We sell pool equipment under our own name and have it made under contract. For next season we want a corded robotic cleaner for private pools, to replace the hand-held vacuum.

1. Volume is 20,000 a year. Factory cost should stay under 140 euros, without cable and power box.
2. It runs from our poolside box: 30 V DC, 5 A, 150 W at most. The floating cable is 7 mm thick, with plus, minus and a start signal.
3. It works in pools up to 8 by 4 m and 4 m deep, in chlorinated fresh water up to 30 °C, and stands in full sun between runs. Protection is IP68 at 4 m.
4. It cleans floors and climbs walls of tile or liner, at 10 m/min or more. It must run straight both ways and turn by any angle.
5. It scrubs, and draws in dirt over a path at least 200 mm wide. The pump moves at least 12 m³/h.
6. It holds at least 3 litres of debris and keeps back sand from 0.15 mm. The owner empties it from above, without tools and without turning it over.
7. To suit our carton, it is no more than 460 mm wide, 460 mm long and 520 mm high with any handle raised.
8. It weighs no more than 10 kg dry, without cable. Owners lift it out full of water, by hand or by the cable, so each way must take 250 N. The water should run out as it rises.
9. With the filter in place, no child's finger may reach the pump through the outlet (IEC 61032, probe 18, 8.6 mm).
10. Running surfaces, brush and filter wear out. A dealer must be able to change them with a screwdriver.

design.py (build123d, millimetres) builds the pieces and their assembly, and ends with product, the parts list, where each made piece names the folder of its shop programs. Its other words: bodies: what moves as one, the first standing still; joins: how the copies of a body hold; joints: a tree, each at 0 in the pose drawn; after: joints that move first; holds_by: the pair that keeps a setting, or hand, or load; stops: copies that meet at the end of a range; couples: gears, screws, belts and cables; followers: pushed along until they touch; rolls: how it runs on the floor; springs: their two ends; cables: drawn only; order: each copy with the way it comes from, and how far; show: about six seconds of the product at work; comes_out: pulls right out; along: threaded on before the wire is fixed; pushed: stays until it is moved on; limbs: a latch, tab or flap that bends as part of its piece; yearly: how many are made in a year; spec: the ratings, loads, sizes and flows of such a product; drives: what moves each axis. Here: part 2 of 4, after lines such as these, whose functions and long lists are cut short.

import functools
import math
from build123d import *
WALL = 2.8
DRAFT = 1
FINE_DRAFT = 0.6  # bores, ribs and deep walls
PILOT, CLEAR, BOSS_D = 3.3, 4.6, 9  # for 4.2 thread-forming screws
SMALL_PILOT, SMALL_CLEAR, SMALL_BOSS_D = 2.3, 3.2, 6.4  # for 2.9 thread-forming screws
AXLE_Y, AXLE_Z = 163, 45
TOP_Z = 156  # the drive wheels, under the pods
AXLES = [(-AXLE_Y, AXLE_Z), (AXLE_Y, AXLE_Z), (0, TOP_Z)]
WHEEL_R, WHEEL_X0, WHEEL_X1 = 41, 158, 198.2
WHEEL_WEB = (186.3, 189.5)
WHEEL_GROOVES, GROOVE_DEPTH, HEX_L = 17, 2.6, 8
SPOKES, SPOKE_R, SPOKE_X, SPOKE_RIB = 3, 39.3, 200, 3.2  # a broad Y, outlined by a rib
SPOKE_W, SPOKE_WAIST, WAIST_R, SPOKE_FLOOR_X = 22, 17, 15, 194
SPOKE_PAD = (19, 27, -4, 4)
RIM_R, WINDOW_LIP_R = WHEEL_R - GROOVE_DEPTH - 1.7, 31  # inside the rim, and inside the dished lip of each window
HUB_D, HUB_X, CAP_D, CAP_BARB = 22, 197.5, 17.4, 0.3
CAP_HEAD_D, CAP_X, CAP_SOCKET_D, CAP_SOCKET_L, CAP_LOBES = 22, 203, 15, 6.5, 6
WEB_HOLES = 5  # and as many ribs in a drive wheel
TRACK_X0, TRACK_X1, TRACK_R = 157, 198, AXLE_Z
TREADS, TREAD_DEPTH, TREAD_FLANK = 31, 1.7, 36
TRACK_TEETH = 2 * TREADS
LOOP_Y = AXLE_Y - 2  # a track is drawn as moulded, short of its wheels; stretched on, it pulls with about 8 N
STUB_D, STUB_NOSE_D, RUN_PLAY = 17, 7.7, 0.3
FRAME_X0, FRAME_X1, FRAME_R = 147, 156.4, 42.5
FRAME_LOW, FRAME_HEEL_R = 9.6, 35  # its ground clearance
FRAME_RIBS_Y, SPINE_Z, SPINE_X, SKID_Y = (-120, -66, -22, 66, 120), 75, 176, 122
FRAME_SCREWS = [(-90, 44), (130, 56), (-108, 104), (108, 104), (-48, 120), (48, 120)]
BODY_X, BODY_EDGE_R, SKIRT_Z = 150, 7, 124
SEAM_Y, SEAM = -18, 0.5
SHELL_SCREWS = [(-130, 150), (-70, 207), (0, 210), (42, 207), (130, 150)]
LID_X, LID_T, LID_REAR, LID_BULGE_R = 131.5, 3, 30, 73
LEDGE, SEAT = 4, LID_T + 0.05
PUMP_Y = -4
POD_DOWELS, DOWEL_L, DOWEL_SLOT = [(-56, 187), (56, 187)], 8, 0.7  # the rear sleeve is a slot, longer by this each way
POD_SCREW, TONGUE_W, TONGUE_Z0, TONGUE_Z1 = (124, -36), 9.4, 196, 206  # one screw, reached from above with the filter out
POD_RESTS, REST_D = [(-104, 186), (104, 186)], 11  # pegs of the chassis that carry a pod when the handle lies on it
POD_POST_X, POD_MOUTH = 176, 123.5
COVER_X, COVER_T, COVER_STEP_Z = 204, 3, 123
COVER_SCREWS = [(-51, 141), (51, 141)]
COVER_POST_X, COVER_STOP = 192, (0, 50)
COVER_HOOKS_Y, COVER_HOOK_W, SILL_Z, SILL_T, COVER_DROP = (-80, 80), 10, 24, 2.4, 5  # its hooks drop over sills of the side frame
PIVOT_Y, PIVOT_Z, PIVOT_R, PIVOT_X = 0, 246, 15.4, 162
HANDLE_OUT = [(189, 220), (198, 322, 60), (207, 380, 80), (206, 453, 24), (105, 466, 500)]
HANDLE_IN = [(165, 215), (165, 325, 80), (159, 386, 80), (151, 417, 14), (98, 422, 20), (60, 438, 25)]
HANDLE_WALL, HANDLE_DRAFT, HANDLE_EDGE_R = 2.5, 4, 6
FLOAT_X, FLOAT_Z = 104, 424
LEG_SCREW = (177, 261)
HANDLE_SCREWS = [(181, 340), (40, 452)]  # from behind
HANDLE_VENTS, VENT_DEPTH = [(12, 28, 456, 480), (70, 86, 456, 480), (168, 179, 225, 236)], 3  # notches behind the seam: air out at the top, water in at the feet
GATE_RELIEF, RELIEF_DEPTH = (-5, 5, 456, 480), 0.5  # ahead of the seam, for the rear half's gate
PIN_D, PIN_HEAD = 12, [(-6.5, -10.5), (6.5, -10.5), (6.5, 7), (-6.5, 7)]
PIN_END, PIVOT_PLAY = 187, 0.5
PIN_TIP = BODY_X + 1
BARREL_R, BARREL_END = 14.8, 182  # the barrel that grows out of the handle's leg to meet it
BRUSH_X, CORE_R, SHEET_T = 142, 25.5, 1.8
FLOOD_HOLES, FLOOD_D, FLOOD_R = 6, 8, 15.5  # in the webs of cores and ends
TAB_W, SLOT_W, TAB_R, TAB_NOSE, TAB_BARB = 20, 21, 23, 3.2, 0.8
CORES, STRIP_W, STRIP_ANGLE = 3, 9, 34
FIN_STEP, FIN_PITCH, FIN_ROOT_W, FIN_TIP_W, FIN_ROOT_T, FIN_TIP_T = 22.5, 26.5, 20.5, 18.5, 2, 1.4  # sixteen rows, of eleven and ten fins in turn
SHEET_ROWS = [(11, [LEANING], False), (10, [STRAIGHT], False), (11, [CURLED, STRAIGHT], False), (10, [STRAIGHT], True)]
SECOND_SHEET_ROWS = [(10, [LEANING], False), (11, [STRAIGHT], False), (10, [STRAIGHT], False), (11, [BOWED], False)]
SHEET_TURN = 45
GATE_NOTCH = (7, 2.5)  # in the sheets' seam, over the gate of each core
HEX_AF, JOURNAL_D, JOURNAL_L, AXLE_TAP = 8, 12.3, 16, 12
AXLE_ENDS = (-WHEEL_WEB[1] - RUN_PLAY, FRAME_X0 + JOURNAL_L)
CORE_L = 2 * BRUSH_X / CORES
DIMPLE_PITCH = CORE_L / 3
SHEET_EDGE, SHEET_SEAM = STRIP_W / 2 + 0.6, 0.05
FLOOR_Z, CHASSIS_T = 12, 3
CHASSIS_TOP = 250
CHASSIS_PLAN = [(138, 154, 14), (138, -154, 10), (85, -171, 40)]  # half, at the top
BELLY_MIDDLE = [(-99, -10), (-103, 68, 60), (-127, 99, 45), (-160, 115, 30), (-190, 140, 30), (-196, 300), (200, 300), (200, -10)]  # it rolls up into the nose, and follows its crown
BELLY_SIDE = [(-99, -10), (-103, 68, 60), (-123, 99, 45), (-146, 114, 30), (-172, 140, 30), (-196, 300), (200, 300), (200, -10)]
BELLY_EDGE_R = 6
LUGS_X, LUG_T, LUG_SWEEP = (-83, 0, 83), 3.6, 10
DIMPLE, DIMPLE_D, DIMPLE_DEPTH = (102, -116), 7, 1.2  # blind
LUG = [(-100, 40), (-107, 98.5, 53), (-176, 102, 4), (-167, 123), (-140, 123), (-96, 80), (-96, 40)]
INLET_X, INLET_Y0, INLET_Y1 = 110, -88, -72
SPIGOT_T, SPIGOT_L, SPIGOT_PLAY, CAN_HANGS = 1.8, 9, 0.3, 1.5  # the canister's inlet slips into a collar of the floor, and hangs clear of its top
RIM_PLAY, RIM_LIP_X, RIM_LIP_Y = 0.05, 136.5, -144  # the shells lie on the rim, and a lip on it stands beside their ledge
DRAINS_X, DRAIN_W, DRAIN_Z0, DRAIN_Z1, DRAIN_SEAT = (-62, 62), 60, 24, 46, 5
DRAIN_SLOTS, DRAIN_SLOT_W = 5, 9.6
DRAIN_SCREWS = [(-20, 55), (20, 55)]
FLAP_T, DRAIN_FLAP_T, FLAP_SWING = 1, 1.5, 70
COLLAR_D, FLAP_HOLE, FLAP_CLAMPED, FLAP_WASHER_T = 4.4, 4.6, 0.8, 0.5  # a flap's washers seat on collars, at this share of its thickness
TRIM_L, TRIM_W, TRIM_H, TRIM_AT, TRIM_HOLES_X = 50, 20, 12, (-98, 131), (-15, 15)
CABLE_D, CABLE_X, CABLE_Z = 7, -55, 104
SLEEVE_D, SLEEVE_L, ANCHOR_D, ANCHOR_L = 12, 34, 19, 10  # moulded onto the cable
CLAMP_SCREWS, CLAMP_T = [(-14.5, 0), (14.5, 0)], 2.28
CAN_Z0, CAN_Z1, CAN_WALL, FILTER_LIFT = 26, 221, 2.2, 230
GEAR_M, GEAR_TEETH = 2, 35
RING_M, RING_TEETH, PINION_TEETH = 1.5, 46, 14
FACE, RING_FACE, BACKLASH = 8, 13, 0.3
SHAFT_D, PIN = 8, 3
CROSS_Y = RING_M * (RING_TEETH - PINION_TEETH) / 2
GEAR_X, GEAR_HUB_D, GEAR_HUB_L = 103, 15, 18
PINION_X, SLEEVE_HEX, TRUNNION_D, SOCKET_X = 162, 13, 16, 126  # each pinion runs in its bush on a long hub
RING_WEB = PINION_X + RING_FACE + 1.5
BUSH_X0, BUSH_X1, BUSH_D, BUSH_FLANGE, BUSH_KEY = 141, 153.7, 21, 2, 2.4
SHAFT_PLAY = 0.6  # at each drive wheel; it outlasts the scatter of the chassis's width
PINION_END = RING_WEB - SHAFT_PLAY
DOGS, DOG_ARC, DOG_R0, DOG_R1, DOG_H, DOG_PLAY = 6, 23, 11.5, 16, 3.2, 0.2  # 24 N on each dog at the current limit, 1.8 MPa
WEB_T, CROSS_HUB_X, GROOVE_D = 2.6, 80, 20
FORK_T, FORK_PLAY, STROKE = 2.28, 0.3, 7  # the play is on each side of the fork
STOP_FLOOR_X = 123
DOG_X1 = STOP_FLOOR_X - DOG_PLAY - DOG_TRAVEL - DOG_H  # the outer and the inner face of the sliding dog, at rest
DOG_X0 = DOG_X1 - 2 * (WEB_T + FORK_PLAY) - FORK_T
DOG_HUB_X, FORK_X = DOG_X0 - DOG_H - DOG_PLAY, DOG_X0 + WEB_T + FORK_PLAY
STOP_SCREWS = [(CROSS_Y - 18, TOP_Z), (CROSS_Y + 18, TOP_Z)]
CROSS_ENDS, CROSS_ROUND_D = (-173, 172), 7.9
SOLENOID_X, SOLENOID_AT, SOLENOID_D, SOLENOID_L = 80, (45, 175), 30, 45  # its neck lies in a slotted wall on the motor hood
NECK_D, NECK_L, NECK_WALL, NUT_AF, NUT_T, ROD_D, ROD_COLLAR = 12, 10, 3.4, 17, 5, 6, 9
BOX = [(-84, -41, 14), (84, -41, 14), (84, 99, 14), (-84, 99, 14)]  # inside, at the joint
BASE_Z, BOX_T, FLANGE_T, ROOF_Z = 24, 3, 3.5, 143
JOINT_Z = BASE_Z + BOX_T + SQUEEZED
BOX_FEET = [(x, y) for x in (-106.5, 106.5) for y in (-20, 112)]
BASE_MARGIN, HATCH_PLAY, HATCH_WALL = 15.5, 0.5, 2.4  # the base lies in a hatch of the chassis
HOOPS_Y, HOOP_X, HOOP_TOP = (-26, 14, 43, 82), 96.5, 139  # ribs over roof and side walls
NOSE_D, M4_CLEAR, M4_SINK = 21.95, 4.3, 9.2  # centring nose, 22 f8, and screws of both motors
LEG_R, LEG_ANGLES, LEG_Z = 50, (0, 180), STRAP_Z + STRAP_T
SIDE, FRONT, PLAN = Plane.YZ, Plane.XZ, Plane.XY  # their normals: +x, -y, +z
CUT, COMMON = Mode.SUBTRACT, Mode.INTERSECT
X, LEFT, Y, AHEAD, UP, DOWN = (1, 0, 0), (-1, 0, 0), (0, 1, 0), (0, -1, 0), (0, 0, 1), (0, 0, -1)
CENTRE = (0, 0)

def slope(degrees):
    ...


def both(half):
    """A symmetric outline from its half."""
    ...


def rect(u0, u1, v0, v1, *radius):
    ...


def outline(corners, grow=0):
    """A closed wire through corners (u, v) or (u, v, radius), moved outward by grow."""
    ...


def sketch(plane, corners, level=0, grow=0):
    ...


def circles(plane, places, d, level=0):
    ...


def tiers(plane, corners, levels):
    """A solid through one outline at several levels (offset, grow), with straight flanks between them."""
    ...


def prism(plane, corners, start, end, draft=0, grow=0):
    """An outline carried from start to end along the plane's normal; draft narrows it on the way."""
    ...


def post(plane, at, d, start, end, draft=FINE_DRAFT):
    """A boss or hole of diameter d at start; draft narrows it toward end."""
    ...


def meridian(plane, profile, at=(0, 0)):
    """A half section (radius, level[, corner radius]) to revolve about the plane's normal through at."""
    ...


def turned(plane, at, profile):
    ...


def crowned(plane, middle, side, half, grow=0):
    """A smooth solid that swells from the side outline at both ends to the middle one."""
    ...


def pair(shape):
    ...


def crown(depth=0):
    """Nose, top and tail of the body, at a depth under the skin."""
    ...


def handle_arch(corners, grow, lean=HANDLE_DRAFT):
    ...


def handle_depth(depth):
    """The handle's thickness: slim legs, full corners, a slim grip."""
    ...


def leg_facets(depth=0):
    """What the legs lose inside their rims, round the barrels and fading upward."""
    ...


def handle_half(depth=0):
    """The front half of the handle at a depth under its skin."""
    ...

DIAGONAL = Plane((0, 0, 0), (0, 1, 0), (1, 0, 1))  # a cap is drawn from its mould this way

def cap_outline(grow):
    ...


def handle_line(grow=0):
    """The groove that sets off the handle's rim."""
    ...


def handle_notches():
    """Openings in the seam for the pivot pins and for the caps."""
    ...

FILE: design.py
@functools.cache
def barrel(depth=0):
    """The front half of the barrel at the foot of a leg, at a depth under its skin."""
    start = PIVOT_X + PIVOT_PLAY + depth
    return post(SIDE, (0, PIVOT_Z), 2 * (BARREL_R - depth), start - 1, BARREL_END + depth + 1, 0) & prism(FRONT, rect(start, BARREL_END + depth, 200, 290), 0, 20, FINE_DRAFT)


@functools.cache
def handle_wall():
    return handle_half() + pair(barrel()) - handle_half(HANDLE_WALL) - pair(barrel(HANDLE_WALL)) - handle_line()


def handle_shell(seats, bosses, notches, depth):
    """A half shell on the -y side, with sunk seats for screw heads, bosses for screw tips, and notches of a depth in its seam."""
    with BuildPart() as shell:
        add(handle_wall())
        inside = [post(FRONT, at, 11, 0, 45, -DRAFT) for at in seats] + [post(FRONT, at, SMALL_BOSS_D, 0, 45, -FINE_DRAFT) for at in bosses]
        add([half for piece in inside for half in pair((piece & handle_depth(HANDLE_WALL / 2)) - leg_facets(HANDLE_WALL / 2))])
        add(pair(prism(FRONT, rect(PIN_END - 6, PIN_END - 4, 225, PIVOT_Z + 6), 0, 20, -FINE_DRAFT) & barrel(HANDLE_WALL / 2)))  # holds the pin's far end
        holes = [post(FRONT, at, 6.6, HANDLE_WALL, 50, -DRAFT) + post(FRONT, at, SMALL_CLEAR, 0, 3, 0) for at in seats] + [(post(FRONT, at, SMALL_PILOT, 0, 45) & handle_depth(HANDLE_WALL - 0.2)) - leg_facets(HANDLE_WALL - 0.2) for at in bosses]
        holes += [prism(FRONT, rect(*notch), 0, depth, 2) for notch in notches]
        add([half for hole in holes for half in pair(hole)] + handle_notches(), mode=CUT)
    return shell.part


def make_handle_front():
    return handle_shell([LEG_SCREW], HANDLE_SCREWS, [GATE_RELIEF], RELIEF_DEPTH)


def make_handle_rear():
    return mirror(handle_shell(HANDLE_SCREWS, [LEG_SCREW], HANDLE_VENTS, VENT_DEPTH), Plane.XZ)


def handle_rim(depth):
    """The handle's outer contour, filled, at a depth under its skin."""
    lean = 45 * slope(HANDLE_DRAFT)
    return tiers(FRONT, both(HANDLE_OUT), [(-45, -depth - lean), (0, -depth), (45, -depth - lean)])


def cap_layer(depth, grow):
    """What lies under the handle's rim within a cap's outline, seen along the diagonal."""
    return DIAGONAL.to_local_coords(handle_rim(depth) & cap_outline(grow))


def make_handle_cap():
    flange = HANDLE_WALL + 0.15
    with BuildPart() as cap:
        add(cap_layer(-0.8, 0))
        add(cap_layer(flange, 2.5))  # the flange lies under both shells
        add(cap_layer(flange + 1.3, 6), mode=CUT)
        add(cap_layer(1.6, -2.4), mode=CUT)
    return cap.part


def make_handle_float():
    """The two floats lift 3.5 N high above the body, so that the robot sinks upright."""
    gap = HANDLE_WALL + 2.2
    with BuildPart() as block:
        add(handle_arch(HANDLE_OUT, -gap) & prism(FRONT, rect(FLOAT_X, 220, FLOAT_Z, 480), 0, 50, DRAFT))
        add(handle_arch(HANDLE_IN, gap, -HANDLE_DRAFT), mode=CUT)
        add(handle_depth(HANDLE_WALL + 0.3), mode=COMMON)
        mirror(about=Plane.XZ)
    return block.part


def make_pivot_pin():
    with BuildPart() as pin:
        add(prism(SIDE, PIN_HEAD, PIVOT_X + PIVOT_PLAY, PIN_END, FINE_DRAFT))
        add(post(SIDE, CENTRE, PIN_D + 0.3, PIVOT_X + PIVOT_PLAY, PIN_TIP))
        chamfer(pin.faces().sort_by(Axis.X)[0].edges(), 0.8)
        add(prism(SIDE, PIN_HEAD, PIN_END, PIVOT_X + 3, FINE_DRAFT, -2.4), mode=CUT)
        add(post(SIDE, CENTRE, 7, PIVOT_X + 4, PIN_TIP + 2.5), mode=CUT)
    return pin.part


# ---------------------------------------------------------------- chassis and side frames
def belly(depth=0):
    """All that lies behind the wall over the brush, at a depth under its outside."""
    return crowned(SIDE, BELLY_MIDDLE, BELLY_SIDE, BODY_X, -depth)


@functools.cache
def chassis_body(depth=0):
    """The tub at a depth under its outside, running up past its rim."""
    tub = (prism(PLAN, both(CHASSIS_PLAN), CHASSIS_TOP + depth, FLOOR_Z + depth, DRAFT, -depth) & belly(depth)).solid()
    under = [e for f in tub.faces() if f.normal_at().Z < -0.03 for e in f.edges()]  # round the floor and the roll over the brush
    return tub.fillet(BELLY_EDGE_R - depth, [e for e in under if under.count(e) == 1 or e.center().Z < FLOOR_Z + depth + 0.1])


def rear_wall():
    """The outside of the tub's rear wall: u runs along -x, v up from the floor, the normal points out."""
    return Plane((0, CHASSIS_PLAN[0][1] - CHASSIS_TOP * slope(DRAFT), 0), (-1, 0, 0), (0, 1, -slope(DRAFT)))


def drain_screws():
    return [(x + u, v) for x in DRAINS_X for u, v in DRAIN_SCREWS]


def side_wall_x(z):
    return CHASSIS_PLAN[0][0] - (CHASSIS_TOP - z) * slope(DRAFT)


def shell_x(y, z, depth=0):
    """Where the white body's side wall lies."""
    return BODY_X - depth - (z - SKIRT_Z + max(SEAM_Y - y, 0)) * slope(FINE_DRAFT)


def box_flange(grow=0):
    """The outline of the motor block's base."""
    margin = BASE_MARGIN + grow
    return rect(BOX[0][0] - margin, BOX[1][0] + margin, BOX[0][1] - margin, BOX[2][1] + margin, 14 + grow)


def over_rim(depth=0):
    """What the tub leaves to the shells: its rim lies under the lid's ledge, and its lip and its rear part under the deck."""
    ledge = both([(145, -180), (145, RIM_LIP_Y), (RIM_LIP_X, RIM_LIP_Y), (RIM_LIP_X, LID_REAR + LEDGE)])
    ahead = prism(PLAN, ledge, 200, 260, grow=depth) - crown(SEAT + WALL + RIM_PLAY + depth)
    return ahead + (prism(PLAN, rect(-145, 145, -180, 160), 200, 260) - crown(WALL + RIM_PLAY + depth))


def pod_channel(wall=0):
    """A fold in the tub's side, open outward and downward; the pod's tongue lies under its top. With wall, its back inside the tub."""
    (x, y), half, lean = POD_SCREW, TONGUE_W / 2 + 0.6, TONGUE_Z1 * slope(FINE_DRAFT)
    back, top = x - BOSS_D / 2 - 0.8, TONGUE_Z1 + 0.27
    section = prism(SIDE, [(y - half - lean, 0), (y + half + lean, 0), (y + half, top), (y - half, top)], 140, 105, FINE_DRAFT, wall)
    return section & prism(FRONT, [(back - lean, 0), (150, 0), (150, top + 1), (back, top + 1)], 0, 60, grow=wall)


def cable_seat():
    """Where the cable passes the rear wall."""
    return rear_wall().shift_origin(rear_wall().from_local_coords((-CABLE_X, CABLE_Z)))


def inlet(longer=0):
    return rect(-INLET_X - longer, INLET_X + longer, INLET_Y0, INLET_Y1, 4)


def trim_screws():
    return [(TRIM_AT[0] + x, TRIM_AT[1]) for x in TRIM_HOLES_X]


def make_chassis():
    floor, rear = FLOOR_Z + CHASSIS_T, rear_wall()
    socket = SPIGOT_T + SPIGOT_PLAY
    step = (DRAIN_W - DRAIN_SLOT_W) / (DRAIN_SLOTS - 1)
    drains = [rect(u, u + DRAIN_SLOT_W, DRAIN_Z0, DRAIN_Z1, 3) for u in (x - DRAIN_W / 2 + k * step for x in DRAINS_X for k in range(DRAIN_SLOTS))]
    pads = [(at, FRAME_X0) for at in FRAME_SCREWS] + [(at, shell_x(*at, WALL) - 0.1) for at in SHELL_SCREWS]
    with BuildPart() as tub:
        add(chassis_body())
        add(over_rim(), mode=CUT)
        add(pair(post(PLAN, DIMPLE, DIMPLE_D, 75, 100, DRAFT) - chassis_body(DIMPLE_DEPTH)), mode=CUT)
        for x in LUGS_X:  # they keep leaves from wrapping the brush
            back = LUG_SWEEP * (x / BODY_X) ** 2
            lug = [(y + back * (y < -145), z + back / 4 * (y < -145), *r) for y, z, *r in LUG]
            add(prism(SIDE, lug, x - LUG_T, x + LUG_T) & (Pos(x, 0, 0) * prism(PLAN, both([(LUG_T / 2, -90), (LUG_T / 2, -155), (LUG_T / 2 - 0.3, -180)]), 124, 30, FINE_DRAFT)))
        add([b for at, x in pads for b in pair(post(SIDE, at, BOSS_D, x, side_wall_x(at[1]) - 1, -DRAFT))])
        add([b for at in POD_DOWELS for b in pair(post(SIDE, at, BOSS_D, POD_POST_X - 0.1, side_wall_x(at[1]) - 1, -FINE_DRAFT))])
        add([b for at in POD_RESTS for b in pair(post(SIDE, at, REST_D, TRACK_X0, side_wall_x(at[1]) - 1, -FINE_DRAFT) - post(SIDE, at, REST_D - 5, TRACK_X0, side_wall_x(at[1])))])
        add(pair(post(SIDE, (CROSS_Y, TOP_Z), BUSH_D + 5.4, FRAME_X0 - BUSH_FLANGE - 0.1, side_wall_x(TOP_Z) - 1, -DRAFT)))
        add([prism(rear, rect(x - DRAIN_W / 2, x + DRAIN_W / 2, DRAIN_Z0, DRAIN_Z1, 3), DRAIN_SEAT, -1, -2, 2.4) for x in DRAINS_X])  # seats of the flaps
        add([post(rear, at, SMALL_BOSS_D, DRAIN_SEAT, -1, -DRAFT) for at in drain_screws()])
        extrude(circles(rear, drain_screws(), COLLAR_D, DRAIN_SEAT), FLAP_CLAMPED * DRAIN_FLAP_T)
        add([post(cable_seat(), at, BOSS_D, ANCHOR_L, -1, -DRAFT) for at in CLAMP_SCREWS])
        add(chassis_body(CHASSIS_T), mode=CUT)
        add(pair(pod_channel(CHASSIS_T) & chassis_body(1)))
        add(prism(PLAN, inlet(0.6), floor, CAN_Z0 - CAN_HANGS, DRAFT, socket + 2.4) - prism(PLAN, inlet(0.6), floor, CAN_Z0, -FINE_DRAFT, socket - 0.1))  # the canister's inlet slips into this collar
        add(prism(PLAN, box_flange(HATCH_PLAY + HATCH_WALL), JOINT_Z, floor - 1, -DRAFT))  # the motor hood stands on this one
        add([post(PLAN, at, BOSS_D, JOINT_Z, floor - 1, -DRAFT) for at in BOX_FEET])
        add([prism(PLAN, rect(-side_wall_x(floor) + 1, side_wall_x(floor) - 1, y - 1.1, y + 1.1), floor - 1, JOINT_Z - 3, DRAFT) for x, y in BOX_FEET if x > 0])
        add([prism(PLAN, inlet(), FLOOR_Z - 1, floor + 1, DRAFT, 0.2), prism(PLAN, box_flange(HATCH_PLAY), JOINT_Z, FLOOR_Z, -DRAFT)], mode=CUT)
        add([post(PLAN, at, BOSS_D, floor, floor + TRIM_H - 0.3) for at in trim_screws()])
        add([post(PLAN, at, PILOT, JOINT_Z, floor) for at in BOX_FEET] + [post(PLAN, at, PILOT, floor + TRIM_H, floor - 0.8) for at in trim_screws()], mode=CUT)
        add([h for at, x in pads for h in pair(post(SIDE, at, PILOT + 0.1, x, 128))], mode=CUT)
        add([h for at in POD_DOWELS for h in pair(post(SIDE, at, 5.2, POD_POST_X, side_wall_x(at[1])))], mode=CUT)
        add(pair(pod_channel()) + pair(post(PLAN, POD_SCREW, CLEAR, TONGUE_Z1 - 1, TONGUE_Z1 + 5, 0)), mode=CUT)
        extrude(circles(SIDE, STOP_SCREWS, CLEAR, -140), 10, mode=CUT)
        add(pair(post(SIDE, (CROSS_Y, TOP_Z), BUSH_D + 0.6, FRAME_X0, 128)), mode=CUT)
        add([prism(rear, drain, DRAIN_SEAT, -5, 2) for drain in drains] + [post(rear, at, SMALL_PILOT, DRAIN_SEAT + DRAIN_FLAP_T, -5) for at in drain_screws()], mode=CUT)
        add([post(cable_seat(), CENTRE, SLEEVE_D + 0.2, 1, -5, 0), *(post(cable_seat(), at, PILOT, ANCHOR_L, -1.7) for at in CLAMP_SCREWS)], mode=CUT)
    return tub.part


CLAMP = [(-21, -12, 4), (-SLEEVE_D / 2 - 0.2, -12, 1.5), (-SLEEVE_D / 2 - 0.2, SLEEVE_D / 2 + 0.2, SLEEVE_D / 2), (SLEEVE_D / 2 + 0.2, SLEEVE_D / 2 + 0.2, SLEEVE_D / 2),
         (SLEEVE_D / 2 + 0.2, -12, 1.5), (21, -12, 4), (21, 15, 4), (-21, 15, 4)]


def make_cable_clamp():
    """It is slipped over the cable's sleeve and screwed down on its anchor, so that the robot can hang from its cable."""
    with BuildPart() as clamp:
        with BuildSketch():
            make_face(outline(CLAMP))
            with Locations(*CLAMP_SCREWS):
                Circle(CLEAR / 2, mode=CUT)
        extrude(amount=CLAMP_T, dir=UP)
    return clamp.part


def make_trim_weight():
    """It balances the gear motor, which lies to the right. With it and the floats the robot weighs 2.6 N under water, within 35 of its middle.
    On a wall, 7 N of jet and suction press on tracks that hold 0.7 of it: nearly twice that weight."""
    with BuildPart() as bar:
        Box(TRIM_L, TRIM_W, TRIM_H, align=(Align.CENTER, Align.CENTER, Align.MIN))
        with Locations(*[(x, 0, TRIM_H) for x in TRIM_HOLES_X]):
            Hole((BOSS_D + 0.5) / 2)
    return bar.part


def sill_tube(y):
    """The section of a tube that reaches through the track and ends in the sill for a cover's hook."""
    return rect(y - COVER_HOOK_W / 2 - 3, y + COVER_HOOK_W / 2 + 3, SILL_Z - 7.4, SILL_Z + COVER_DROP + 6.2, 2.6)


def frame_outline():
    """It follows the track round the wheels and over the top, and stays clear of the floor."""
    climb = math.atan2(TOP_Z - AXLE_Z, AXLE_Y)
    end = AXLE_Y + FRAME_R
    return both([(end, FRAME_LOW, FRAME_HEEL_R), (end, AXLE_Z + FRAME_R * math.tan(math.pi / 4 - climb / 2), FRAME_R), (0, TOP_Z + FRAME_R / math.cos(climb), FRAME_R)])


def side_frame(open_front):
    """The black plate that carries the wheels. With open_front the brush axle passes through its front stub."""
    plate, seat, stop = FRAME_X0 + WALL, WHEEL_WEB[1] - HEX_L - RUN_PLAY, WHEEL_WEB[1] + RUN_PLAY
    sill, cross = COVER_X - COVER_T - 0.2, (CROSS_Y, TOP_Z)
    closed = AXLES[1:] if open_front else AXLES
    with BuildPart() as frame:
        add(prism(SIDE, frame_outline(), FRAME_X1, FRAME_X0, DRAFT))
        fillet(frame.faces().sort_by(Axis.X)[0].edges(), 3.5)
        add(prism(SIDE, frame_outline(), FRAME_X1, plate, DRAFT, -WALL), mode=CUT)
        add([prism(SIDE, rect(y - 1, y + 1, FRAME_LOW + 1.5, TOP_Z + 49 - 0.68 * abs(y)), plate - 1, FRAME_X1 - 1, DRAFT) for y in (*FRAME_RIBS_Y, -AXLE_Y, AXLE_Y)])
        add([prism(SIDE, rect(side * FRAME_RIBS_Y[-1], side * (AXLE_Y + FRAME_R - 1.5), AXLE_Z - 1.2, AXLE_Z + 1.2), plate - 1, FRAME_X1 - 1, DRAFT) for side in (-1, 1)])
        # two deep ribs inside the track keep the stubs upright against its pull; the lower one is a skid that backs it over a bump
        add(prism(SIDE, rect(-SKID_Y - 3, SKID_Y + 3, SPINE_Z - 1.3, SPINE_Z + 1.3), plate - 1, SPINE_X, FINE_DRAFT))
        add(prism(SIDE, both([(SKID_Y - 6, FRAME_LOW), (SKID_Y, FRAME_LOW + 1.4), (SKID_Y, FRAME_LOW + WALL)]), FRAME_X1, WHEEL_WEB[1], FINE_DRAFT))
        for at in AXLES:
            add(post(SIDE, at, HUB_D - 1, plate - 1, WHEEL_X0 - RUN_PLAY, DRAFT))  # the wheel's hub runs against this
            add(post(SIDE, at, STUB_D, plate, seat))
            add(post(SIDE, at, JOURNAL_D + 0.8, FRAME_X0, seat - WALL), mode=CUT)
        extrude(circles(SIDE, closed, STUB_NOSE_D, seat - 7), stop - seat + 7)
        add([post(SIDE, at, PILOT, stop, seat - 5.4) for at in closed], mode=CUT)
        if open_front:
            extrude(circles(SIDE, AXLES[:1], 10, seat), -4, mode=CUT)
        add([post(SIDE, at, BOSS_D, COVER_POST_X, plate - 1, -FINE_DRAFT) for at in COVER_SCREWS] + [post(SIDE, COVER_STOP, BOSS_D, sill, plate - 1, -FINE_DRAFT)])
        add([post(SIDE, at, PILOT, COVER_POST_X, COVER_POST_X - 12) for at in COVER_SCREWS], mode=CUT)
        add([post(SIDE, at, 5.6, FRAME_X0, COVER_POST_X - 14) for at in COVER_SCREWS] + [post(SIDE, COVER_STOP, 5.8, FRAME_X0, sill - WALL)], mode=CUT)
        for y in COVER_HOOKS_Y:
            add(prism(SIDE, sill_tube(y), sill, plate - 1, -FINE_DRAFT))
            add(prism(SIDE, sill_tube(y), sill - SILL_T, FRAME_X0, -FINE_DRAFT, -2), mode=CUT)
            extrude(sketch(SIDE, rect(y - COVER_HOOK_W / 2 - 0.6, y + COVER_HOOK_W / 2 + 0.6, SILL_Z, SILL_Z + COVER_DROP + 3.8), sill), SILL_T + 1, LEFT, mode=CUT)
        add(post(SIDE, cross, BUSH_D + 8.4, plate - 1, BUSH_X1 - 2, DRAFT))
        extrude(circles(SIDE, [cross], BUSH_D + RUN_PLAY, FRAME_X0), BUSH_X1 - FRAME_X0, mode=CUT)
        extrude(sketch(SIDE, rect(CROSS_Y - BUSH_KEY / 2 - 0.1, CROSS_Y + BUSH_KEY / 2 + 0.1, TOP_Z, TOP_Z + BUSH_D / 2 + 1.4), FRAME_X0), BUSH_X1 - FRAME_X0, X, mode=CUT)
        extrude(circles(SIDE, FRAME_SCREWS, CLEAR, FRAME_X0), WALL, mode=CUT)
    return frame.part


def make_right_frame():
    return side_frame(False)


def make_left_frame():
    return mirror(side_frame(True), Plane.YZ)


# ---------------------------------------------------------------- gears, wheels and tracks, drawn about the x axis
def teeth(module, count, tip, root, thinner):
    """The outline of an involute gear with a tooth on +u; tip and root count in modules."""
    pitch = module * count / 2
    base = pitch * math.cos(math.radians(20))
    def involute(r):
        angle = math.acos(min(base / r, 1))
        return math.degrees(math.tan(angle) - angle)
    def half(r):
        return math.degrees((math.pi * module / 2 - thinner) / (2 * pitch)) + involute(pitch) - involute(r)
    low, high = pitch - root * module, pitch + tip * module
    start = max(low, base)
    edges = []
    for k in range(count):
        a, step = 360 * k / count, 360 / count
        up, down = ([polar(r, a + side * half(r)) for r in (start, (start + high) / 2, high)] for side in (-1, 1))
        feet = polar(low, a - half(low)), polar(low, a + half(low))
        edges += [Edge.make_three_point_arc(*up), Edge.make_line(up[2], down[2]), Edge.make_three_point_arc(*down[::-1]), Edge.make_line(feet[1], polar(low, a + step - half(low)))]
        if low < start:
            edges += [Edge.make_line(feet[0], up[0]), Edge.make_line(down[0], feet[1])]
    return Face(Wire(edges))


def ring_stage_teeth(count, tip, root, thinner, end):
    """Teeth from x = 0 to end, drafted, with their true size in the middle of the face."""
    def section(x):
        less = (x - RING_FACE / 2) * slope(FINE_DRAFT)
        return SIDE.offset(x) * teeth(RING_M, count, tip - less / RING_M, root + less / RING_M, thinner + 2.4 * less).outer_wire()
    return Solid.make_loft([section(0), section(end)], ruled=True)


def waisted(d, waist, *ends):
    """A bore that is drafted both ways from its waist."""
    return [post(SIDE, CENTRE, d, waist, end, -FINE_DRAFT) for end in ends]


def hexagon(across, turn=0):
    return [polar(across / math.sqrt(3), a + turn) for a in range(0, 360, 60)]


def make_gear():
    root = GEAR_M * (GEAR_TEETH / 2 - 1.25)
    with BuildPart() as gear:
        extrude(SIDE * teeth(GEAR_M, GEAR_TEETH, 1, 1.25, BACKLASH / 2), FACE, dir=X)
        add([post(SIDE, CENTRE, 2 * root - 5.6, face, FACE / 2 + side * 1.4, 2) for face, side in ((0, -1), (FACE, 1))], mode=CUT)
        revolve(meridian(SIDE, [(0, 0), (GEAR_HUB_D / 2 - 0.1, 0), (GEAR_HUB_D / 2, FACE / 2), (GEAR_HUB_D / 2 - 0.25, GEAR_HUB_L), (0, GEAR_HUB_L)]), Axis.X)
        with BuildSketch(SIDE):
            with PolarLocations(19, WEB_HOLES):
                Circle(5.5)
        extrude(amount=FACE, mode=CUT)
        add(waisted(SHAFT_D + 0.05, GEAR_HUB_L / 2, 0, GEAR_HUB_L), mode=CUT)
        add(post(PLAN, (GEAR_HUB_L - 5, 0), PIN, -12, 12, 0), mode=CUT)
    return gear.part

def make_cross_gear():
    """It sits on the cross shaft's hexagon, between the stop on the motor hood and the right pinion."""
    root, middle = GEAR_M * (GEAR_TEETH / 2 - 1.25), GEAR_X + FACE / 2
    with BuildPart() as gear:
        extrude(SIDE.offset(GEAR_X) * teeth(GEAR_M, GEAR_TEETH, 1, 1.25, BACKLASH / 2), FACE, dir=X)
        for side, end in ((-1, CROSS_HUB_X), (1, SOCKET_X - SHAFT_PLAY)):
            r, web, face = GEAR_HUB_D / 2, middle + side * WEB_T / 2, middle + side * FACE
            add(turned(SIDE, CENTRE, [(r, web, 1.4), (root - 2.9, web, 1.4), (root - 2.6, face), (r - 0.1, face)]), mode=CUT)
            add(post(SIDE, CENTRE, GEAR_HUB_D + 0.06, middle, end))
        with BuildSketch(SIDE.offset(GEAR_X)):
            with PolarLocations(19, WEB_HOLES):
                Circle(5.5)
        extrude(amount=FACE, mode=CUT)
        add([prism(SIDE, hexagon(HEX_AF + 0.1), middle, end, -FINE_DRAFT) for end in (CROSS_HUB_X, SOCKET_X)], mode=CUT)
    return gear.part


def dogs(face, way, turn=0):
    """A ring of square dogs that stand on a face, and point this way along x."""
    ring = post(SIDE, CENTRE, 2 * DOG_R1 - 0.4, face, face + way * DOG_H, DRAFT) - post(SIDE, CENTRE, 2 * DOG_R0, face, face + way * DOG_H, -DRAFT)
    wedge = [polar(r, side * DOG_ARC / 2) for r, side in ((5, -1), (20, -1), (20, 1), (5, 1))]
    dog = (ring & prism(SIDE, wedge, face, face + way * DOG_H, FINE_DRAFT)).solid()
    dog = dog.chamfer(0.3, None, dog.faces().sort_by(Axis.X)[-(way > 0)].edges())
    return [dog.rotate(Axis.X, turn + 360 * k / DOGS) for k in range(DOGS)]


def make_dog_hub():
    """It sits on the cross shaft's hexagon, between the stop on the motor hood and the steering pinion. Its dogs are drawn up against those that they drive ahead."""
    r, back = GEAR_HUB_D / 2, DOG_HUB_X - WEB_T
    with BuildPart() as hub:
        revolve(meridian(SIDE, [(0, CROSS_HUB_X), (r - 0.2, CROSS_HUB_X), (r, back, 1.4), (DOG_R1 - 0.05, back), (DOG_R1, DOG_HUB_X), (0, DOG_HUB_X)]), Axis.X)
        add(dogs(DOG_HUB_X, 1, DOG_ARC))
        add(prism(SIDE, hexagon(HEX_AF + 0.1), DOG_HUB_X, CROSS_HUB_X, -FINE_DRAFT), mode=CUT)
    return hub.part


def make_sliding_dog():
    """It slides on the steering pinion's hexagon; the fork lies in its groove."""
    r, inner, outer = GROOVE_D / 2, DOG_X0 + WEB_T, DOG_X1 - WEB_T
    with BuildPart() as dog:
        revolve(meridian(SIDE, [(0, DOG_X0), (DOG_R1, DOG_X0), (DOG_R1, inner - 0.1), (r, inner, 0.6), (r, outer, 0.6), (DOG_R1, outer + 0.1), (DOG_R1, DOG_X1), (0, DOG_X1)]), Axis.X)
        add(dogs(DOG_X0, -1) + dogs(DOG_X1, 1))
        add(prism(SIDE, hexagon(SLEEVE_HEX + RUN_PLAY), DOG_X0, DOG_X1, -FINE_DRAFT), mode=CUT)
    return dog.part


def fork_outline():
    """About the cross shaft, seen from the left: it opens downward, and its arm reaches back to the solenoid."""
    gap, out, (u, v) = GROOVE_D / 2 + 1, DOG_R1 + 2, fork_eye()
    return [(out, -8, 2), (out, 11, 8), (u + 8, v + 8, 6), (u - 7, v + 8, 6), (u - 7, v - 5, 6), (-out, 3, 6), (-out, -8, 2), (-gap, -8, 2), (-gap, gap, gap - 0.5), (gap, gap, gap - 0.5), (gap, -8, 2)]


def fork_eye():
    return CROSS_Y - SOLENOID_AT[0], SOLENOID_AT[1] - TOP_Z


def make_shift_fork():
    with BuildPart() as fork:
        with BuildSketch():
            make_face(outline(fork_outline()))
            with Locations(fork_eye()):
                Circle(M4_CLEAR / 2, mode=CUT)
        extrude(amount=FORK_T, dir=UP)
    return fork.part


def make_backstop():
    """Its fixed dogs hold the left track in a turn. Its spigot lies in the chassis's bore for the bush."""
    back, screws = STOP_FLOOR_X + WEB_T, [(y - CROSS_Y, z - TOP_Z) for y, z in STOP_SCREWS]
    wall = Pos(0, -CROSS_Y, -TOP_Z) * chassis_body(CHASSIS_T + 0.02)
    with BuildPart() as stop:
        add(post(SIDE, CENTRE, 2 * screws[1][0] + BOSS_D + 4, STOP_FLOOR_X, back, DRAFT))
        add(post(SIDE, CENTRE, BUSH_D + 0.3, back, BUSH_X0 - 3))
        add([post(SIDE, at, BOSS_D, back, FRAME_X0) & wall for at in screws])
        fillet([e for e in stop.edges().filter_by(GeomType.CIRCLE) if abs(e.center().X - back) < 0.01 and e.radius < BUSH_D], 1)
        add(dogs(STOP_FLOOR_X, -1, 180 / DOGS))
        add([post(SIDE, CENTRE, TRUNNION_D + 0.8, BUSH_X0, STOP_FLOOR_X), *(post(SIDE, at, PILOT + 0.1, 135, STOP_FLOOR_X) for at in screws)], mode=CUT)
    return stop.part


def pinion_blank(start):
    """Teeth, a hub that runs in the bush, and a pad by which the drive wheel's web keeps it in."""
    with BuildPart() as pinion:
        add(Pos(PINION_X, 0, 0) * ring_stage_teeth(PINION_TEETH, 1, 1.25, BACKLASH / 2, RING_FACE))
        add(post(SIDE, CENTRE, TRUNNION_D, PINION_X, start))
        extrude(circles(SIDE, [CENTRE], SHAFT_D + 4, PINION_X + RING_FACE), PINION_END - PINION_X - RING_FACE)
    return pinion.part


def make_pinion():
    """The right one, on the end of the cross shaft's hexagon."""
    with BuildPart() as pinion:
        add(pinion_blank(SOCKET_X))
        add(prism(SIDE, hexagon(HEX_AF + 0.05), 0.2 - CROSS_ENDS[0], SOCKET_X, -FINE_DRAFT), mode=CUT)
    return pinion.part


def make_steering_pinion():
    """The left one, loose on the cross shaft's round end; its hexagon carries the sliding dog."""
    with BuildPart() as pinion:
        add(pinion_blank(STOP_FLOOR_X))
        add(prism(SIDE, hexagon(SLEEVE_HEX), STOP_FLOOR_X, DOG_HUB_X + RUN_PLAY, FINE_DRAFT, 0.1))
        extrude(circles(SIDE, [CENTRE], SHAFT_D, DOG_HUB_X), PINION_END - DOG_HUB_X, mode=CUT)  # reamed
    return pinion.part


def make_bush():
    """Its flange is shut in between chassis and side frame, and its key lies in the frame. The bore follows the draft of the pinion's hub."""
    def bore(x):
        return (TRUNNION_D + RUN_PLAY) / 2 - (PINION_X - x) * slope(FINE_DRAFT)
    seat, flange = BUSH_D / 2, FRAME_X0 - BUSH_FLANGE
    with BuildPart() as bush:
        revolve(meridian(SIDE, [(bore(BUSH_X1) + 0.5, BUSH_X1), (seat - 0.4, BUSH_X1), (seat - 0.07, BUSH_X1 - 1), (seat, FRAME_X0), (seat + 2, FRAME_X0), (seat + 2, flange), (seat, flange), (seat - 0.2, BUSH_X0),
                                (bore(BUSH_X0), BUSH_X0), (bore(BUSH_X1), BUSH_X1 - 0.5)]), Axis.X)
        add(prism(SIDE, rect(-BUSH_KEY / 2, BUSH_KEY / 2, seat - 1, seat + 1.2), FRAME_X0, FRAME_X0 + 4, FINE_DRAFT))
    return bush.part


def make_cross_shaft():
    """Drawn with its round end on +x; that end goes to the left."""
    left, right = CROSS_ENDS
    r, corner = CROSS_ROUND_D / 2, HEX_AF / math.sqrt(3) + 0.1
    with BuildPart() as shaft:
        extrude(sketch(SIDE, hexagon(HEX_AF), left), right - left, X)
        revolve(meridian(SIDE, [(0, left), (corner, left), (corner, DOG_HUB_X - corner + r), (r, DOG_HUB_X), (r, right - 0.5), (r - 0.5, right), (0, right)]), Axis.X, mode=COMMON)
    return shaft.part


def wheel_rim(inside):
    """The grooved rim that the track lies on; inside is its section, from the outer edge to where it is narrowest."""
    part = WHEEL_WEB[1]
    with BuildPart() as rim:
        revolve(meridian(SIDE, [(RIM_R + 0.4, WHEEL_X0), (WHEEL_R - (part - WHEEL_X0) * slope(FINE_DRAFT), WHEEL_X0), (WHEEL_R, part), (WHEEL_R - 0.2, WHEEL_X1, 1.2), *inside]), Axis.X)
        groove = [(WHEEL_R - GROOVE_DEPTH, -2.4), (WHEEL_R + 1, -3.9), (WHEEL_R + 1, 3.9), (WHEEL_R - GROOVE_DEPTH, 2.4)]
        cutter = prism(SIDE, groove, WHEEL_X0, part, FINE_DRAFT, 0.3)
        add([cutter.rotate(Axis.X, 90 + 360 * k / WHEEL_GROOVES) for k in range(WHEEL_GROOVES)], mode=CUT)
    return rim.part


def wheel_hub(web):
    """The hub runs on its stub; a sleeve in its floor takes the stub's nose or the brush axle."""
    lean = slope(FINE_DRAFT)
    def bore(x):
        return (STUB_D + RUN_PLAY) / 2 - (x - FRAME_X0 - WALL) * lean
    low, high = WHEEL_WEB
    return turned(SIDE, CENTRE, [(bore(WHEEL_X0) + 0.5, WHEEL_X0), (HUB_D / 2 - 0.4, WHEEL_X0), (HUB_D / 2, web), (HUB_D / 2 - 0.4, HUB_X), (CAP_D / 2 + 0.4, HUB_X), (CAP_D / 2, HUB_X - 0.6), (CAP_D / 2, high),
                                 (0, high), (0, high - HEX_L), (6.5, high - HEX_L), (6.7, low), (bore(low), low), (bore(WHEEL_X0 + 0.5), WHEEL_X0 + 0.5)])


def spokes():
    """The outline of the Y, which runs out past the rim."""
    corners = []
    for k in range(SPOKES):
        turn = 360 * k / SPOKES
        corners += [tuple(Vector(WHEEL_R + 6, side * SPOKE_W / 2).rotate(Axis.Z, turn))[:2] for side in (-1, 1)]
        corners.append((*polar(SPOKE_WAIST, turn + 180 / SPOKES), WAIST_R))
    return corners


def make_road_wheel():
    high, floor = WHEEL_WEB[1], SPOKE_FLOOR_X
    with BuildPart() as wheel:
        add(wheel_rim([(WHEEL_R - 2.4, WHEEL_X1), (WINDOW_LIP_R + 0.1, floor - 2.2, 1), (WINDOW_LIP_R, high + 0.4), (WINDOW_LIP_R + 0.9, high + 0.4), (RIM_R, floor + 0.2, 1)]))
        add(prism(SIDE, spokes(), high, SPOKE_X, DRAFT, 0.2) & post(SIDE, CENTRE, 2 * SPOKE_R + 0.4, high, SPOKE_X, DRAFT))
        add(prism(SIDE, spokes(), SPOKE_X, floor, 4, -SPOKE_RIB) & post(SIDE, CENTRE, 2 * SPOKE_R - 3.6, SPOKE_X, floor, 2), mode=CUT)
        add(prism(SIDE, spokes(), high, floor - WALL, DRAFT, -WALL) & post(SIDE, CENTRE, 2 * RIM_R - 0.6, high, floor - WALL, 20), mode=CUT)
        pad = prism(SIDE, rect(*SPOKE_PAD, 1.5), floor, floor + 1.4, 3) - prism(SIDE, rect(*SPOKE_PAD), floor, floor + 2, -3, -1.4)
        add([pad.rotate(Axis.X, 360 * k / SPOKES) for k in range(SPOKES)])
        extrude(circles(SIDE, [CENTRE], CAP_D + 2, high), SPOKE_X - high, mode=CUT)
        add(wheel_hub(floor - WALL))
        extrude(sketch(SIDE, hexagon(HEX_AF + 0.15, -HEX_TURN), high), HEX_L, LEFT, mode=CUT)
    return wheel.part


def make_drive_wheel():
    inner, web, part = RIM_R, RING_WEB, WHEEL_WEB[1]
    with BuildPart() as wheel:
        extrude(circles(SIDE, [CENTRE], 2 * inner + 1.4, PINION_X), web + WALL - PINION_X)
        add(Pos(PINION_X, 0, 0) * ring_stage_teeth(RING_TEETH, 1.25, 0.85, -BACKLASH / 2, web - PINION_X), mode=CUT)
        rib = prism(SIDE, rect(HUB_D / 2 - 1, inner + 0.7, -1.1, 1.1), web + WALL, WHEEL_WEB[1], FINE_DRAFT)
        add([rib.rotate(Axis.X, 360 * k / WEB_HOLES) for k in range(WEB_HOLES)])
        extrude(circles(SIDE, [CENTRE], HUB_D - 2, WHEEL_X0), WHEEL_X1 - WHEEL_X0, mode=CUT)
        add(wheel_rim([(WHEEL_R - WALL, WHEEL_X1), (WHEEL_R - WALL - 0.15, part + 2.4), (inner + (part + 1.5 - web) * slope(FINE_DRAFT), part + 1.5), (inner, web)]))
        relief = prism(SIDE, rect(WHEEL_R - 1.8, WHEEL_R + 1, -1.5, 1.5), WHEEL_X0, WHEEL_WEB[1], FINE_DRAFT, 0.3)  # cores out the rim between its grooves
        add([relief.rotate(Axis.X, 90 + 360 * (k + 0.5) / WHEEL_GROOVES) for k in range(WHEEL_GROOVES)], mode=CUT)
        add(wheel_hub(web))
        extrude(circles(SIDE, [CENTRE], STUB_NOSE_D + 0.45, WHEEL_X0), WHEEL_X1 - WHEEL_X0, mode=CUT)
    return wheel.part


def make_hub_cap():
    """A plug whose two barbed rings are squeezed into the hub; a key in its lobed socket twists it out."""
    r, head, x, floor = CAP_D / 2 + 0.04, CAP_HEAD_D / 2, WHEEL_WEB[1], CAP_X - CAP_SOCKET_L
    rings = [corner for start in (x + 4.4, x + 1.6) for corner in ((r, start + 1.1), (r + CAP_BARB, start + 1), (r + CAP_BARB - 0.03, start), (r, start - 1))]
    lobes = [corner for k in range(CAP_LOBES) for corner in ((*polar(0.6 * CAP_SOCKET_D, 360 * k / CAP_LOBES), 1.5), (*polar(0.34 * CAP_SOCKET_D, 360 * (k + 0.5) / CAP_LOBES), 1.5))]
    with BuildPart() as cap:
        revolve(meridian(SIDE, [(0, CAP_X), (head - 0.5, CAP_X, 1.5), (head, HUB_X), (r, HUB_X), *rings, (r - 0.3, x + 0.2), (r - 1.9, x + 0.2), (r - 2.1, floor - 1.7), (0, floor - 1.7)]), Axis.X)
        add(prism(SIDE, lobes, CAP_X, floor, 3), mode=CUT)
    return cap.part


LOOP = [(-LOOP_Y, AXLE_Z, 0), (LOOP_Y, AXLE_Z, 0), (0, TOP_Z, 0)]
CLIMB = math.degrees(math.atan2(TOP_Z - AXLE_Z, LOOP_Y))
RUN = math.hypot(LOOP_Y, TOP_Z - AXLE_Z)
# Each wheel, the angle at which the track meets it, how far it wraps it, and the straight run that follows
WRAPS = [(LOOP[1], -90, 180 - CLIMB, RUN), (LOOP[2], 90 - CLIMB, 2 * CLIMB, RUN), (LOOP[0], 90 + CLIMB, 180 - CLIMB, 2 * LOOP_Y)]
PITCH_R = WHEEL_R + 1.8  # the layer of the track that keeps its length round a wheel
TRACK_L = 2 * RUN + 2 * LOOP_Y + 2 * math.pi * PITCH_R
APEX = math.pi * PITCH_R + RUN  # a tooth stands on top of the drive wheel


def along_track(s):
    """The place on the track's inside, s past its apex: y points outward, z along the track."""
    s = (s + APEX) % TRACK_L
    for (y, z, _), start, wrap, run in WRAPS:
        arc = math.radians(wrap) * PITCH_R
        if s <= arc + run:
            return Pos(0, y, z) * Rot(start + math.degrees(min(s, arc) / PITCH_R), 0, 0) * Pos(0, WHEEL_R, max(s - arc, 0))
        s -= arc + run


def groove_angle(axle):
    """The angle at which a groove of this wheel takes the tooth in the middle of its wrap."""
    s, pitch = -APEX, TRACK_L / TRACK_TEETH
    for at, start, wrap, run in WRAPS:
        arc = math.radians(wrap) * PITCH_R
        if at == axle:
            return start + math.degrees((round((s + arc / 2) / pitch) * pitch - s) / PITCH_R)
        s += arc + run


def make_track():
    pitch, high = TRACK_L / TREADS, TRACK_R - WHEEL_R
    x0, x1, middle = TRACK_X0 - 0.5, TRACK_X1 + 0.5, (TRACK_X0 + TRACK_X1) / 2
    tread = Plane((0, high, 0), (1, 0, 0), (0, -1, 0))  # seen from outside: u across, v along
    eye = [(x0, -2.6), (middle - 1, -1.6, 1.3), (middle - 1, 1.6, 1.3), (x0, 2.6)]
    pattern = [(0, eye), (0.25, [(x0, 1.2), (x1, -4.8), (x1, -1.2), (x0, 4.8)]), (0.5, [(x0 + x1 - u, *rest) for u, *rest in eye]), (0.75, [(x0, -4.8), (x1, 1.2), (x1, 4.8), (x0, -1.2)])]
    grooves = [(part, prism(tread, corners, TREAD_DEPTH, -0.5, -TREAD_FLANK, -0.6)) for part, corners in pattern]
    tooth = prism(SIDE, [(0.3 - GROOVE_DEPTH, -1.9), (0.8, -3.15), (0.8, 3.15), (0.3 - GROOVE_DEPTH, 1.9)], TRACK_X0, WHEEL_WEB[1] - 0.5, FINE_DRAFT, 0.1)
    with BuildPart() as track:
        add(tiers(SIDE, LOOP, [(TRACK_X0, TRACK_R - 0.8), (TRACK_X0 + 8, TRACK_R), (TRACK_X1 - 8, TRACK_R), (TRACK_X1, TRACK_R - 0.8)]))
        add(prism(SIDE, LOOP, TRACK_X1, TRACK_X0, FINE_DRAFT, WHEEL_R + 0.2), mode=CUT)
        add([along_track(k * TRACK_L / TRACK_TEETH) * tooth for k in range(TRACK_TEETH)])
        add([along_track((k + part) * pitch) * groove for k in range(TREADS) for part, groove in grooves], mode=CUT)
    return track.part


# ---------------------------------------------------------------- brush, drawn about the x axis with its strips on y
def make_brush_axle():
    with BuildPart() as axle:
        extrude(sketch(SIDE, hexagon(HEX_AF), AXLE_ENDS[0]), AXLE_ENDS[1] - AXLE_ENDS[0], X)
        add([post(SIDE, CENTRE, 4, x, x - math.copysign(AXLE_TAP, x), 0) for x in AXLE_ENDS], mode=CUT)  # tapped M4
    return axle.part


def strip_slots():
    """The slots beside a core's strips, through which the sheets' tabs are pushed."""
    return [prism(FRONT, rect(x - SLOT_W / 2, x + SLOT_W / 2, z - SHEET_T / 2, z + SHEET_T / 2), way * (TAB_R - 5), way * (CORE_R + 3), -FINE_DRAFT, 0.1)
            for x in (-CORE_L / 4, CORE_L / 4) for z in (-SHEET_EDGE - SHEET_T / 2, SHEET_EDGE + SHEET_T / 2) for way in (-1, 1)]


def seam_slots(way, end=CORE_R + 3):
    """Those where two sheets meet; each takes two tabs, back to back."""
    half = SHEET_SEAM + SHEET_T
    return [prism(PLAN, rect(x - SLOT_W / 2, x + SLOT_W / 2, -half, half), way * (TAB_R - 1), way * end, -FINE_DRAFT, 0.1) for x in (-CORE_L / 4, CORE_L / 4)]


def flood_holes():
    return [polar(FLOOD_R, 360 * k / FLOOD_HOLES) for k in range(FLOOD_HOLES)]


def core_room(start, end, grow=0):
    """The bore of a core from one end, widened behind the strips."""
    return post(SIDE, CENTRE, 2 * (CORE_R - 2 + grow), start, end) + prism(SIDE, rect(-TAB_R, TAB_R, -SHEET_EDGE - 0.4, SHEET_EDGE + 0.4), start, end, FINE_DRAFT, grow)


def make_brush_core():
    end, top = CORE_L / 2 - 0.1, CORE_R + SHEET_T
    with BuildPart() as core:
        add(post(SIDE, CENTRE, 2 * top, -end, end, 0) & prism(SIDE, both([(STRIP_W / 2 + 0.8, 20), (STRIP_W / 2, 30)]), -end, end).rotate(Axis.X, 90))
        mirror(about=Plane.XZ)
        extrude(circles(SIDE, [CENTRE], 2 * CORE_R, -end), 2 * end)
        add([post(FRONT, (k * DIMPLE_PITCH, 0), 6, side * (top + 1), side * (top - 0.5), 2) for k in (-1, 0, 1) for side in (-1, 1)], mode=CUT)
        add(pair(core_room(end, 1.3)), mode=CUT)
        add([post(SIDE, CENTRE, 14, 0, side * 9, DRAFT) for side in (-1, 1)])
        extrude(sketch(SIDE, hexagon(HEX_AF + 0.15)), 10, both=True, mode=CUT)
        extrude(circles(SIDE, flood_holes(), FLOOD_D), 2, both=True, mode=CUT)
        add(strip_slots() + seam_slots(1) + seam_slots(-1), mode=CUT)
    return core.part


def make_brush_end():
    face, rim, back = FRAME_X0 - 1.4, CORE_R + SHEET_T + 2.3, BRUSH_X + 1.4
    with BuildPart() as disc:
        revolve(meridian(SIDE, [(0, AXLE_ENDS[1]), (JOURNAL_D / 2, AXLE_ENDS[1]), (JOURNAL_D / 2 + 0.17, FRAME_X0 - RUN_PLAY), (8.5, FRAME_X0 - RUN_PLAY), (8.6, face), (rim - 0.05, face, 1), (rim, BRUSH_X + 0.4),
                                  (CORE_R - 2.2, BRUSH_X + 0.2), (CORE_R - 2.4, BRUSH_X - 6), (CORE_R - 4.2, BRUSH_X - 6), (CORE_R - 4.4, back), (0, back)]), Axis.X)
        add(prism(SIDE, hexagon(HEX_AF + 0.1), AXLE_ENDS[1] + 1, BRUSH_X, -FINE_DRAFT), mode=CUT)
        extrude(circles(SIDE, flood_holes(), FLOOD_D, BRUSH_X), face - BRUSH_X, mode=CUT)
    return disc.part


@functools.cache
def fin(form, longer=0):
    """One fin, standing on +z; longer widens it toward +x."""
    root, middle, tip, high = form
    low, over = CORE_R + 0.6, high + 1
    line = [(-root, low, FIN_ROOT_T), (-middle, (low + over) / 2, (FIN_ROOT_T + FIN_TIP_T) / 2), (-tip, over, 1.1 * FIN_TIP_T)]
    curved = abs(root + tip - 2 * middle) > 0.1
    flanks = [[(y + side * t / 2, z, *([18] if k == 1 else [])) for k, (y, z, t) in enumerate(line) if k != 1 or curved] for side in (-1, 1)]
    face = [(-FIN_ROOT_W / 2, low), (FIN_ROOT_W / 2 + longer, low), (FIN_TIP_W / 2 + longer, high, 1.2), (-FIN_TIP_W / 2, high, 1.2)]
    return prism(SIDE, flanks[0] + flanks[1][::-1], -FIN_PITCH, FIN_PITCH) & prism(FRONT, face, -12, 12)


def fin_row(count, forms, wide):
    """One row, standing on +z."""
    fins = [fin(forms[k % len(forms)]) for k in range(count)]
    if wide:
        fins[-1], fins[0] = pair(fin(forms[0], FIN_PITCH / 2 - 1.5))
    return [Pos((k - (count - 1) / 2) * FIN_PITCH, 0, 0) * one for k, one in enumerate(fins)]


def tab_section(edge):
    """A barbed tab on a sheet's edge, which lies this far beside the axle: (along, across)."""
    high = edge + SHEET_T
    root, barb = (math.sqrt(r ** 2 - high ** 2) for r in (CORE_R + 0.6, TAB_R))
    return [(root, edge), (barb - TAB_NOSE, edge), (barb - TAB_NOSE, high - 0.6), (barb, high + TAB_BARB), (barb, high), (root, high)]


def quarter(corners, start, end):
    """A prism that is drawn between a core's strip on +y and the seam on +z, turned as the sheet is drawn."""
    return prism(SIDE, corners, start, end).rotate(Axis.X, SHEET_TURN)


def brush_sheet(rows):
    """The middle of its arc lies on +z."""
    top, end = CORE_R + SHEET_T, BRUSH_X - 0.2
    edges = [(SHEET_SEAM, SHEET_EDGE), (CORE_R, SHEET_EDGE), (top, SHEET_EDGE + 0.5), (60, SHEET_EDGE + 0.5), (SHEET_SEAM, 90)]
    tabs = tab_section(SHEET_EDGE), [(y, z) for z, y in tab_section(SHEET_SEAM)]
    length, depth = GATE_NOTCH
    with BuildPart() as sheet:
        extrude(circles(SIDE, [CENTRE], 2 * top, -end), 2 * end)
        add([one.rotate(Axis.X, (k + 0.5) * FIN_STEP - SHEET_TURN) for k, row in enumerate(rows) for one in fin_row(*row)])
        extrude(circles(SIDE, [CENTRE], 2 * CORE_R + 0.1, -end), 2 * end, mode=CUT)
        add(quarter(edges, -end, end), mode=COMMON)
        add([quarter(rect(-1, depth, CORE_R - 1, top + 1), k * CORE_L - length / 2, k * CORE_L + length / 2) for k in (-1, 0, 1)], mode=CUT)
        add([quarter(tab, x - TAB_W / 2, x + TAB_W / 2) for tab in tabs for x in ((k + 0.5) * CORE_L / 2 for k in range(-CORES, CORES))])
    return sheet.part


def make_brush_sheet():
    return brush_sheet(SHEET_ROWS)


def make_second_brush_sheet():
    return brush_sheet(SECOND_SHEET_ROWS)


# ---------------------------------------------------------------- motor block
def hood_room(grow=0):
    """The hood's inside, or with grow its outside."""
    room = prism(PLAN, BOX, JOINT_Z, ROOF_Z + grow, DRAFT, grow)
    return room.fillet(4 + grow, room.faces().sort_by(Axis.Z)[-1].edges())


def leg_places():
    return [(x, PUMP_Y + y) for x, y in (polar(LEG_R, a) for a in LEG_ANGLES)]


def solenoid_wall():
    """It stands on the left edge of the roof; the solenoid's neck drops into its slot, and a rib under the coil braces it."""
    (y, z), r, foot = SOLENOID_AT, NECK_D / 2 + 0.05, ROOF_Z - 4
    wall = prism(SIDE, [(y - 12.4, foot), (y + 12.4, foot), (y + 11.5, z + r, 2), (r + y + 0.3, z + r, 1), (y + r, z - r, r - 0.3), (y - r, z - r, r - 0.3), (y - r - 0.3, z + r, 1), (y - 11.5, z + r, 2)], -SOLENOID_X + 1, -SOLENOID_X - NECK_WALL - 1)
    lean = (z - foot) * slope(FINE_DRAFT)
    brace = prism(PLAN, rect(-SOLENOID_X - 1, -70, HOOPS_Y[2] - 1.2, HOOPS_Y[2] + 1.2), foot, z - SOLENOID_D / 2 - 1, DRAFT)
    return (wall & prism(PLAN, rect(-SOLENOID_X - NECK_WALL + 0.1, -SOLENOID_X - 0.1, 0, 90), foot, z + 12, FINE_DRAFT, lean)) + brace
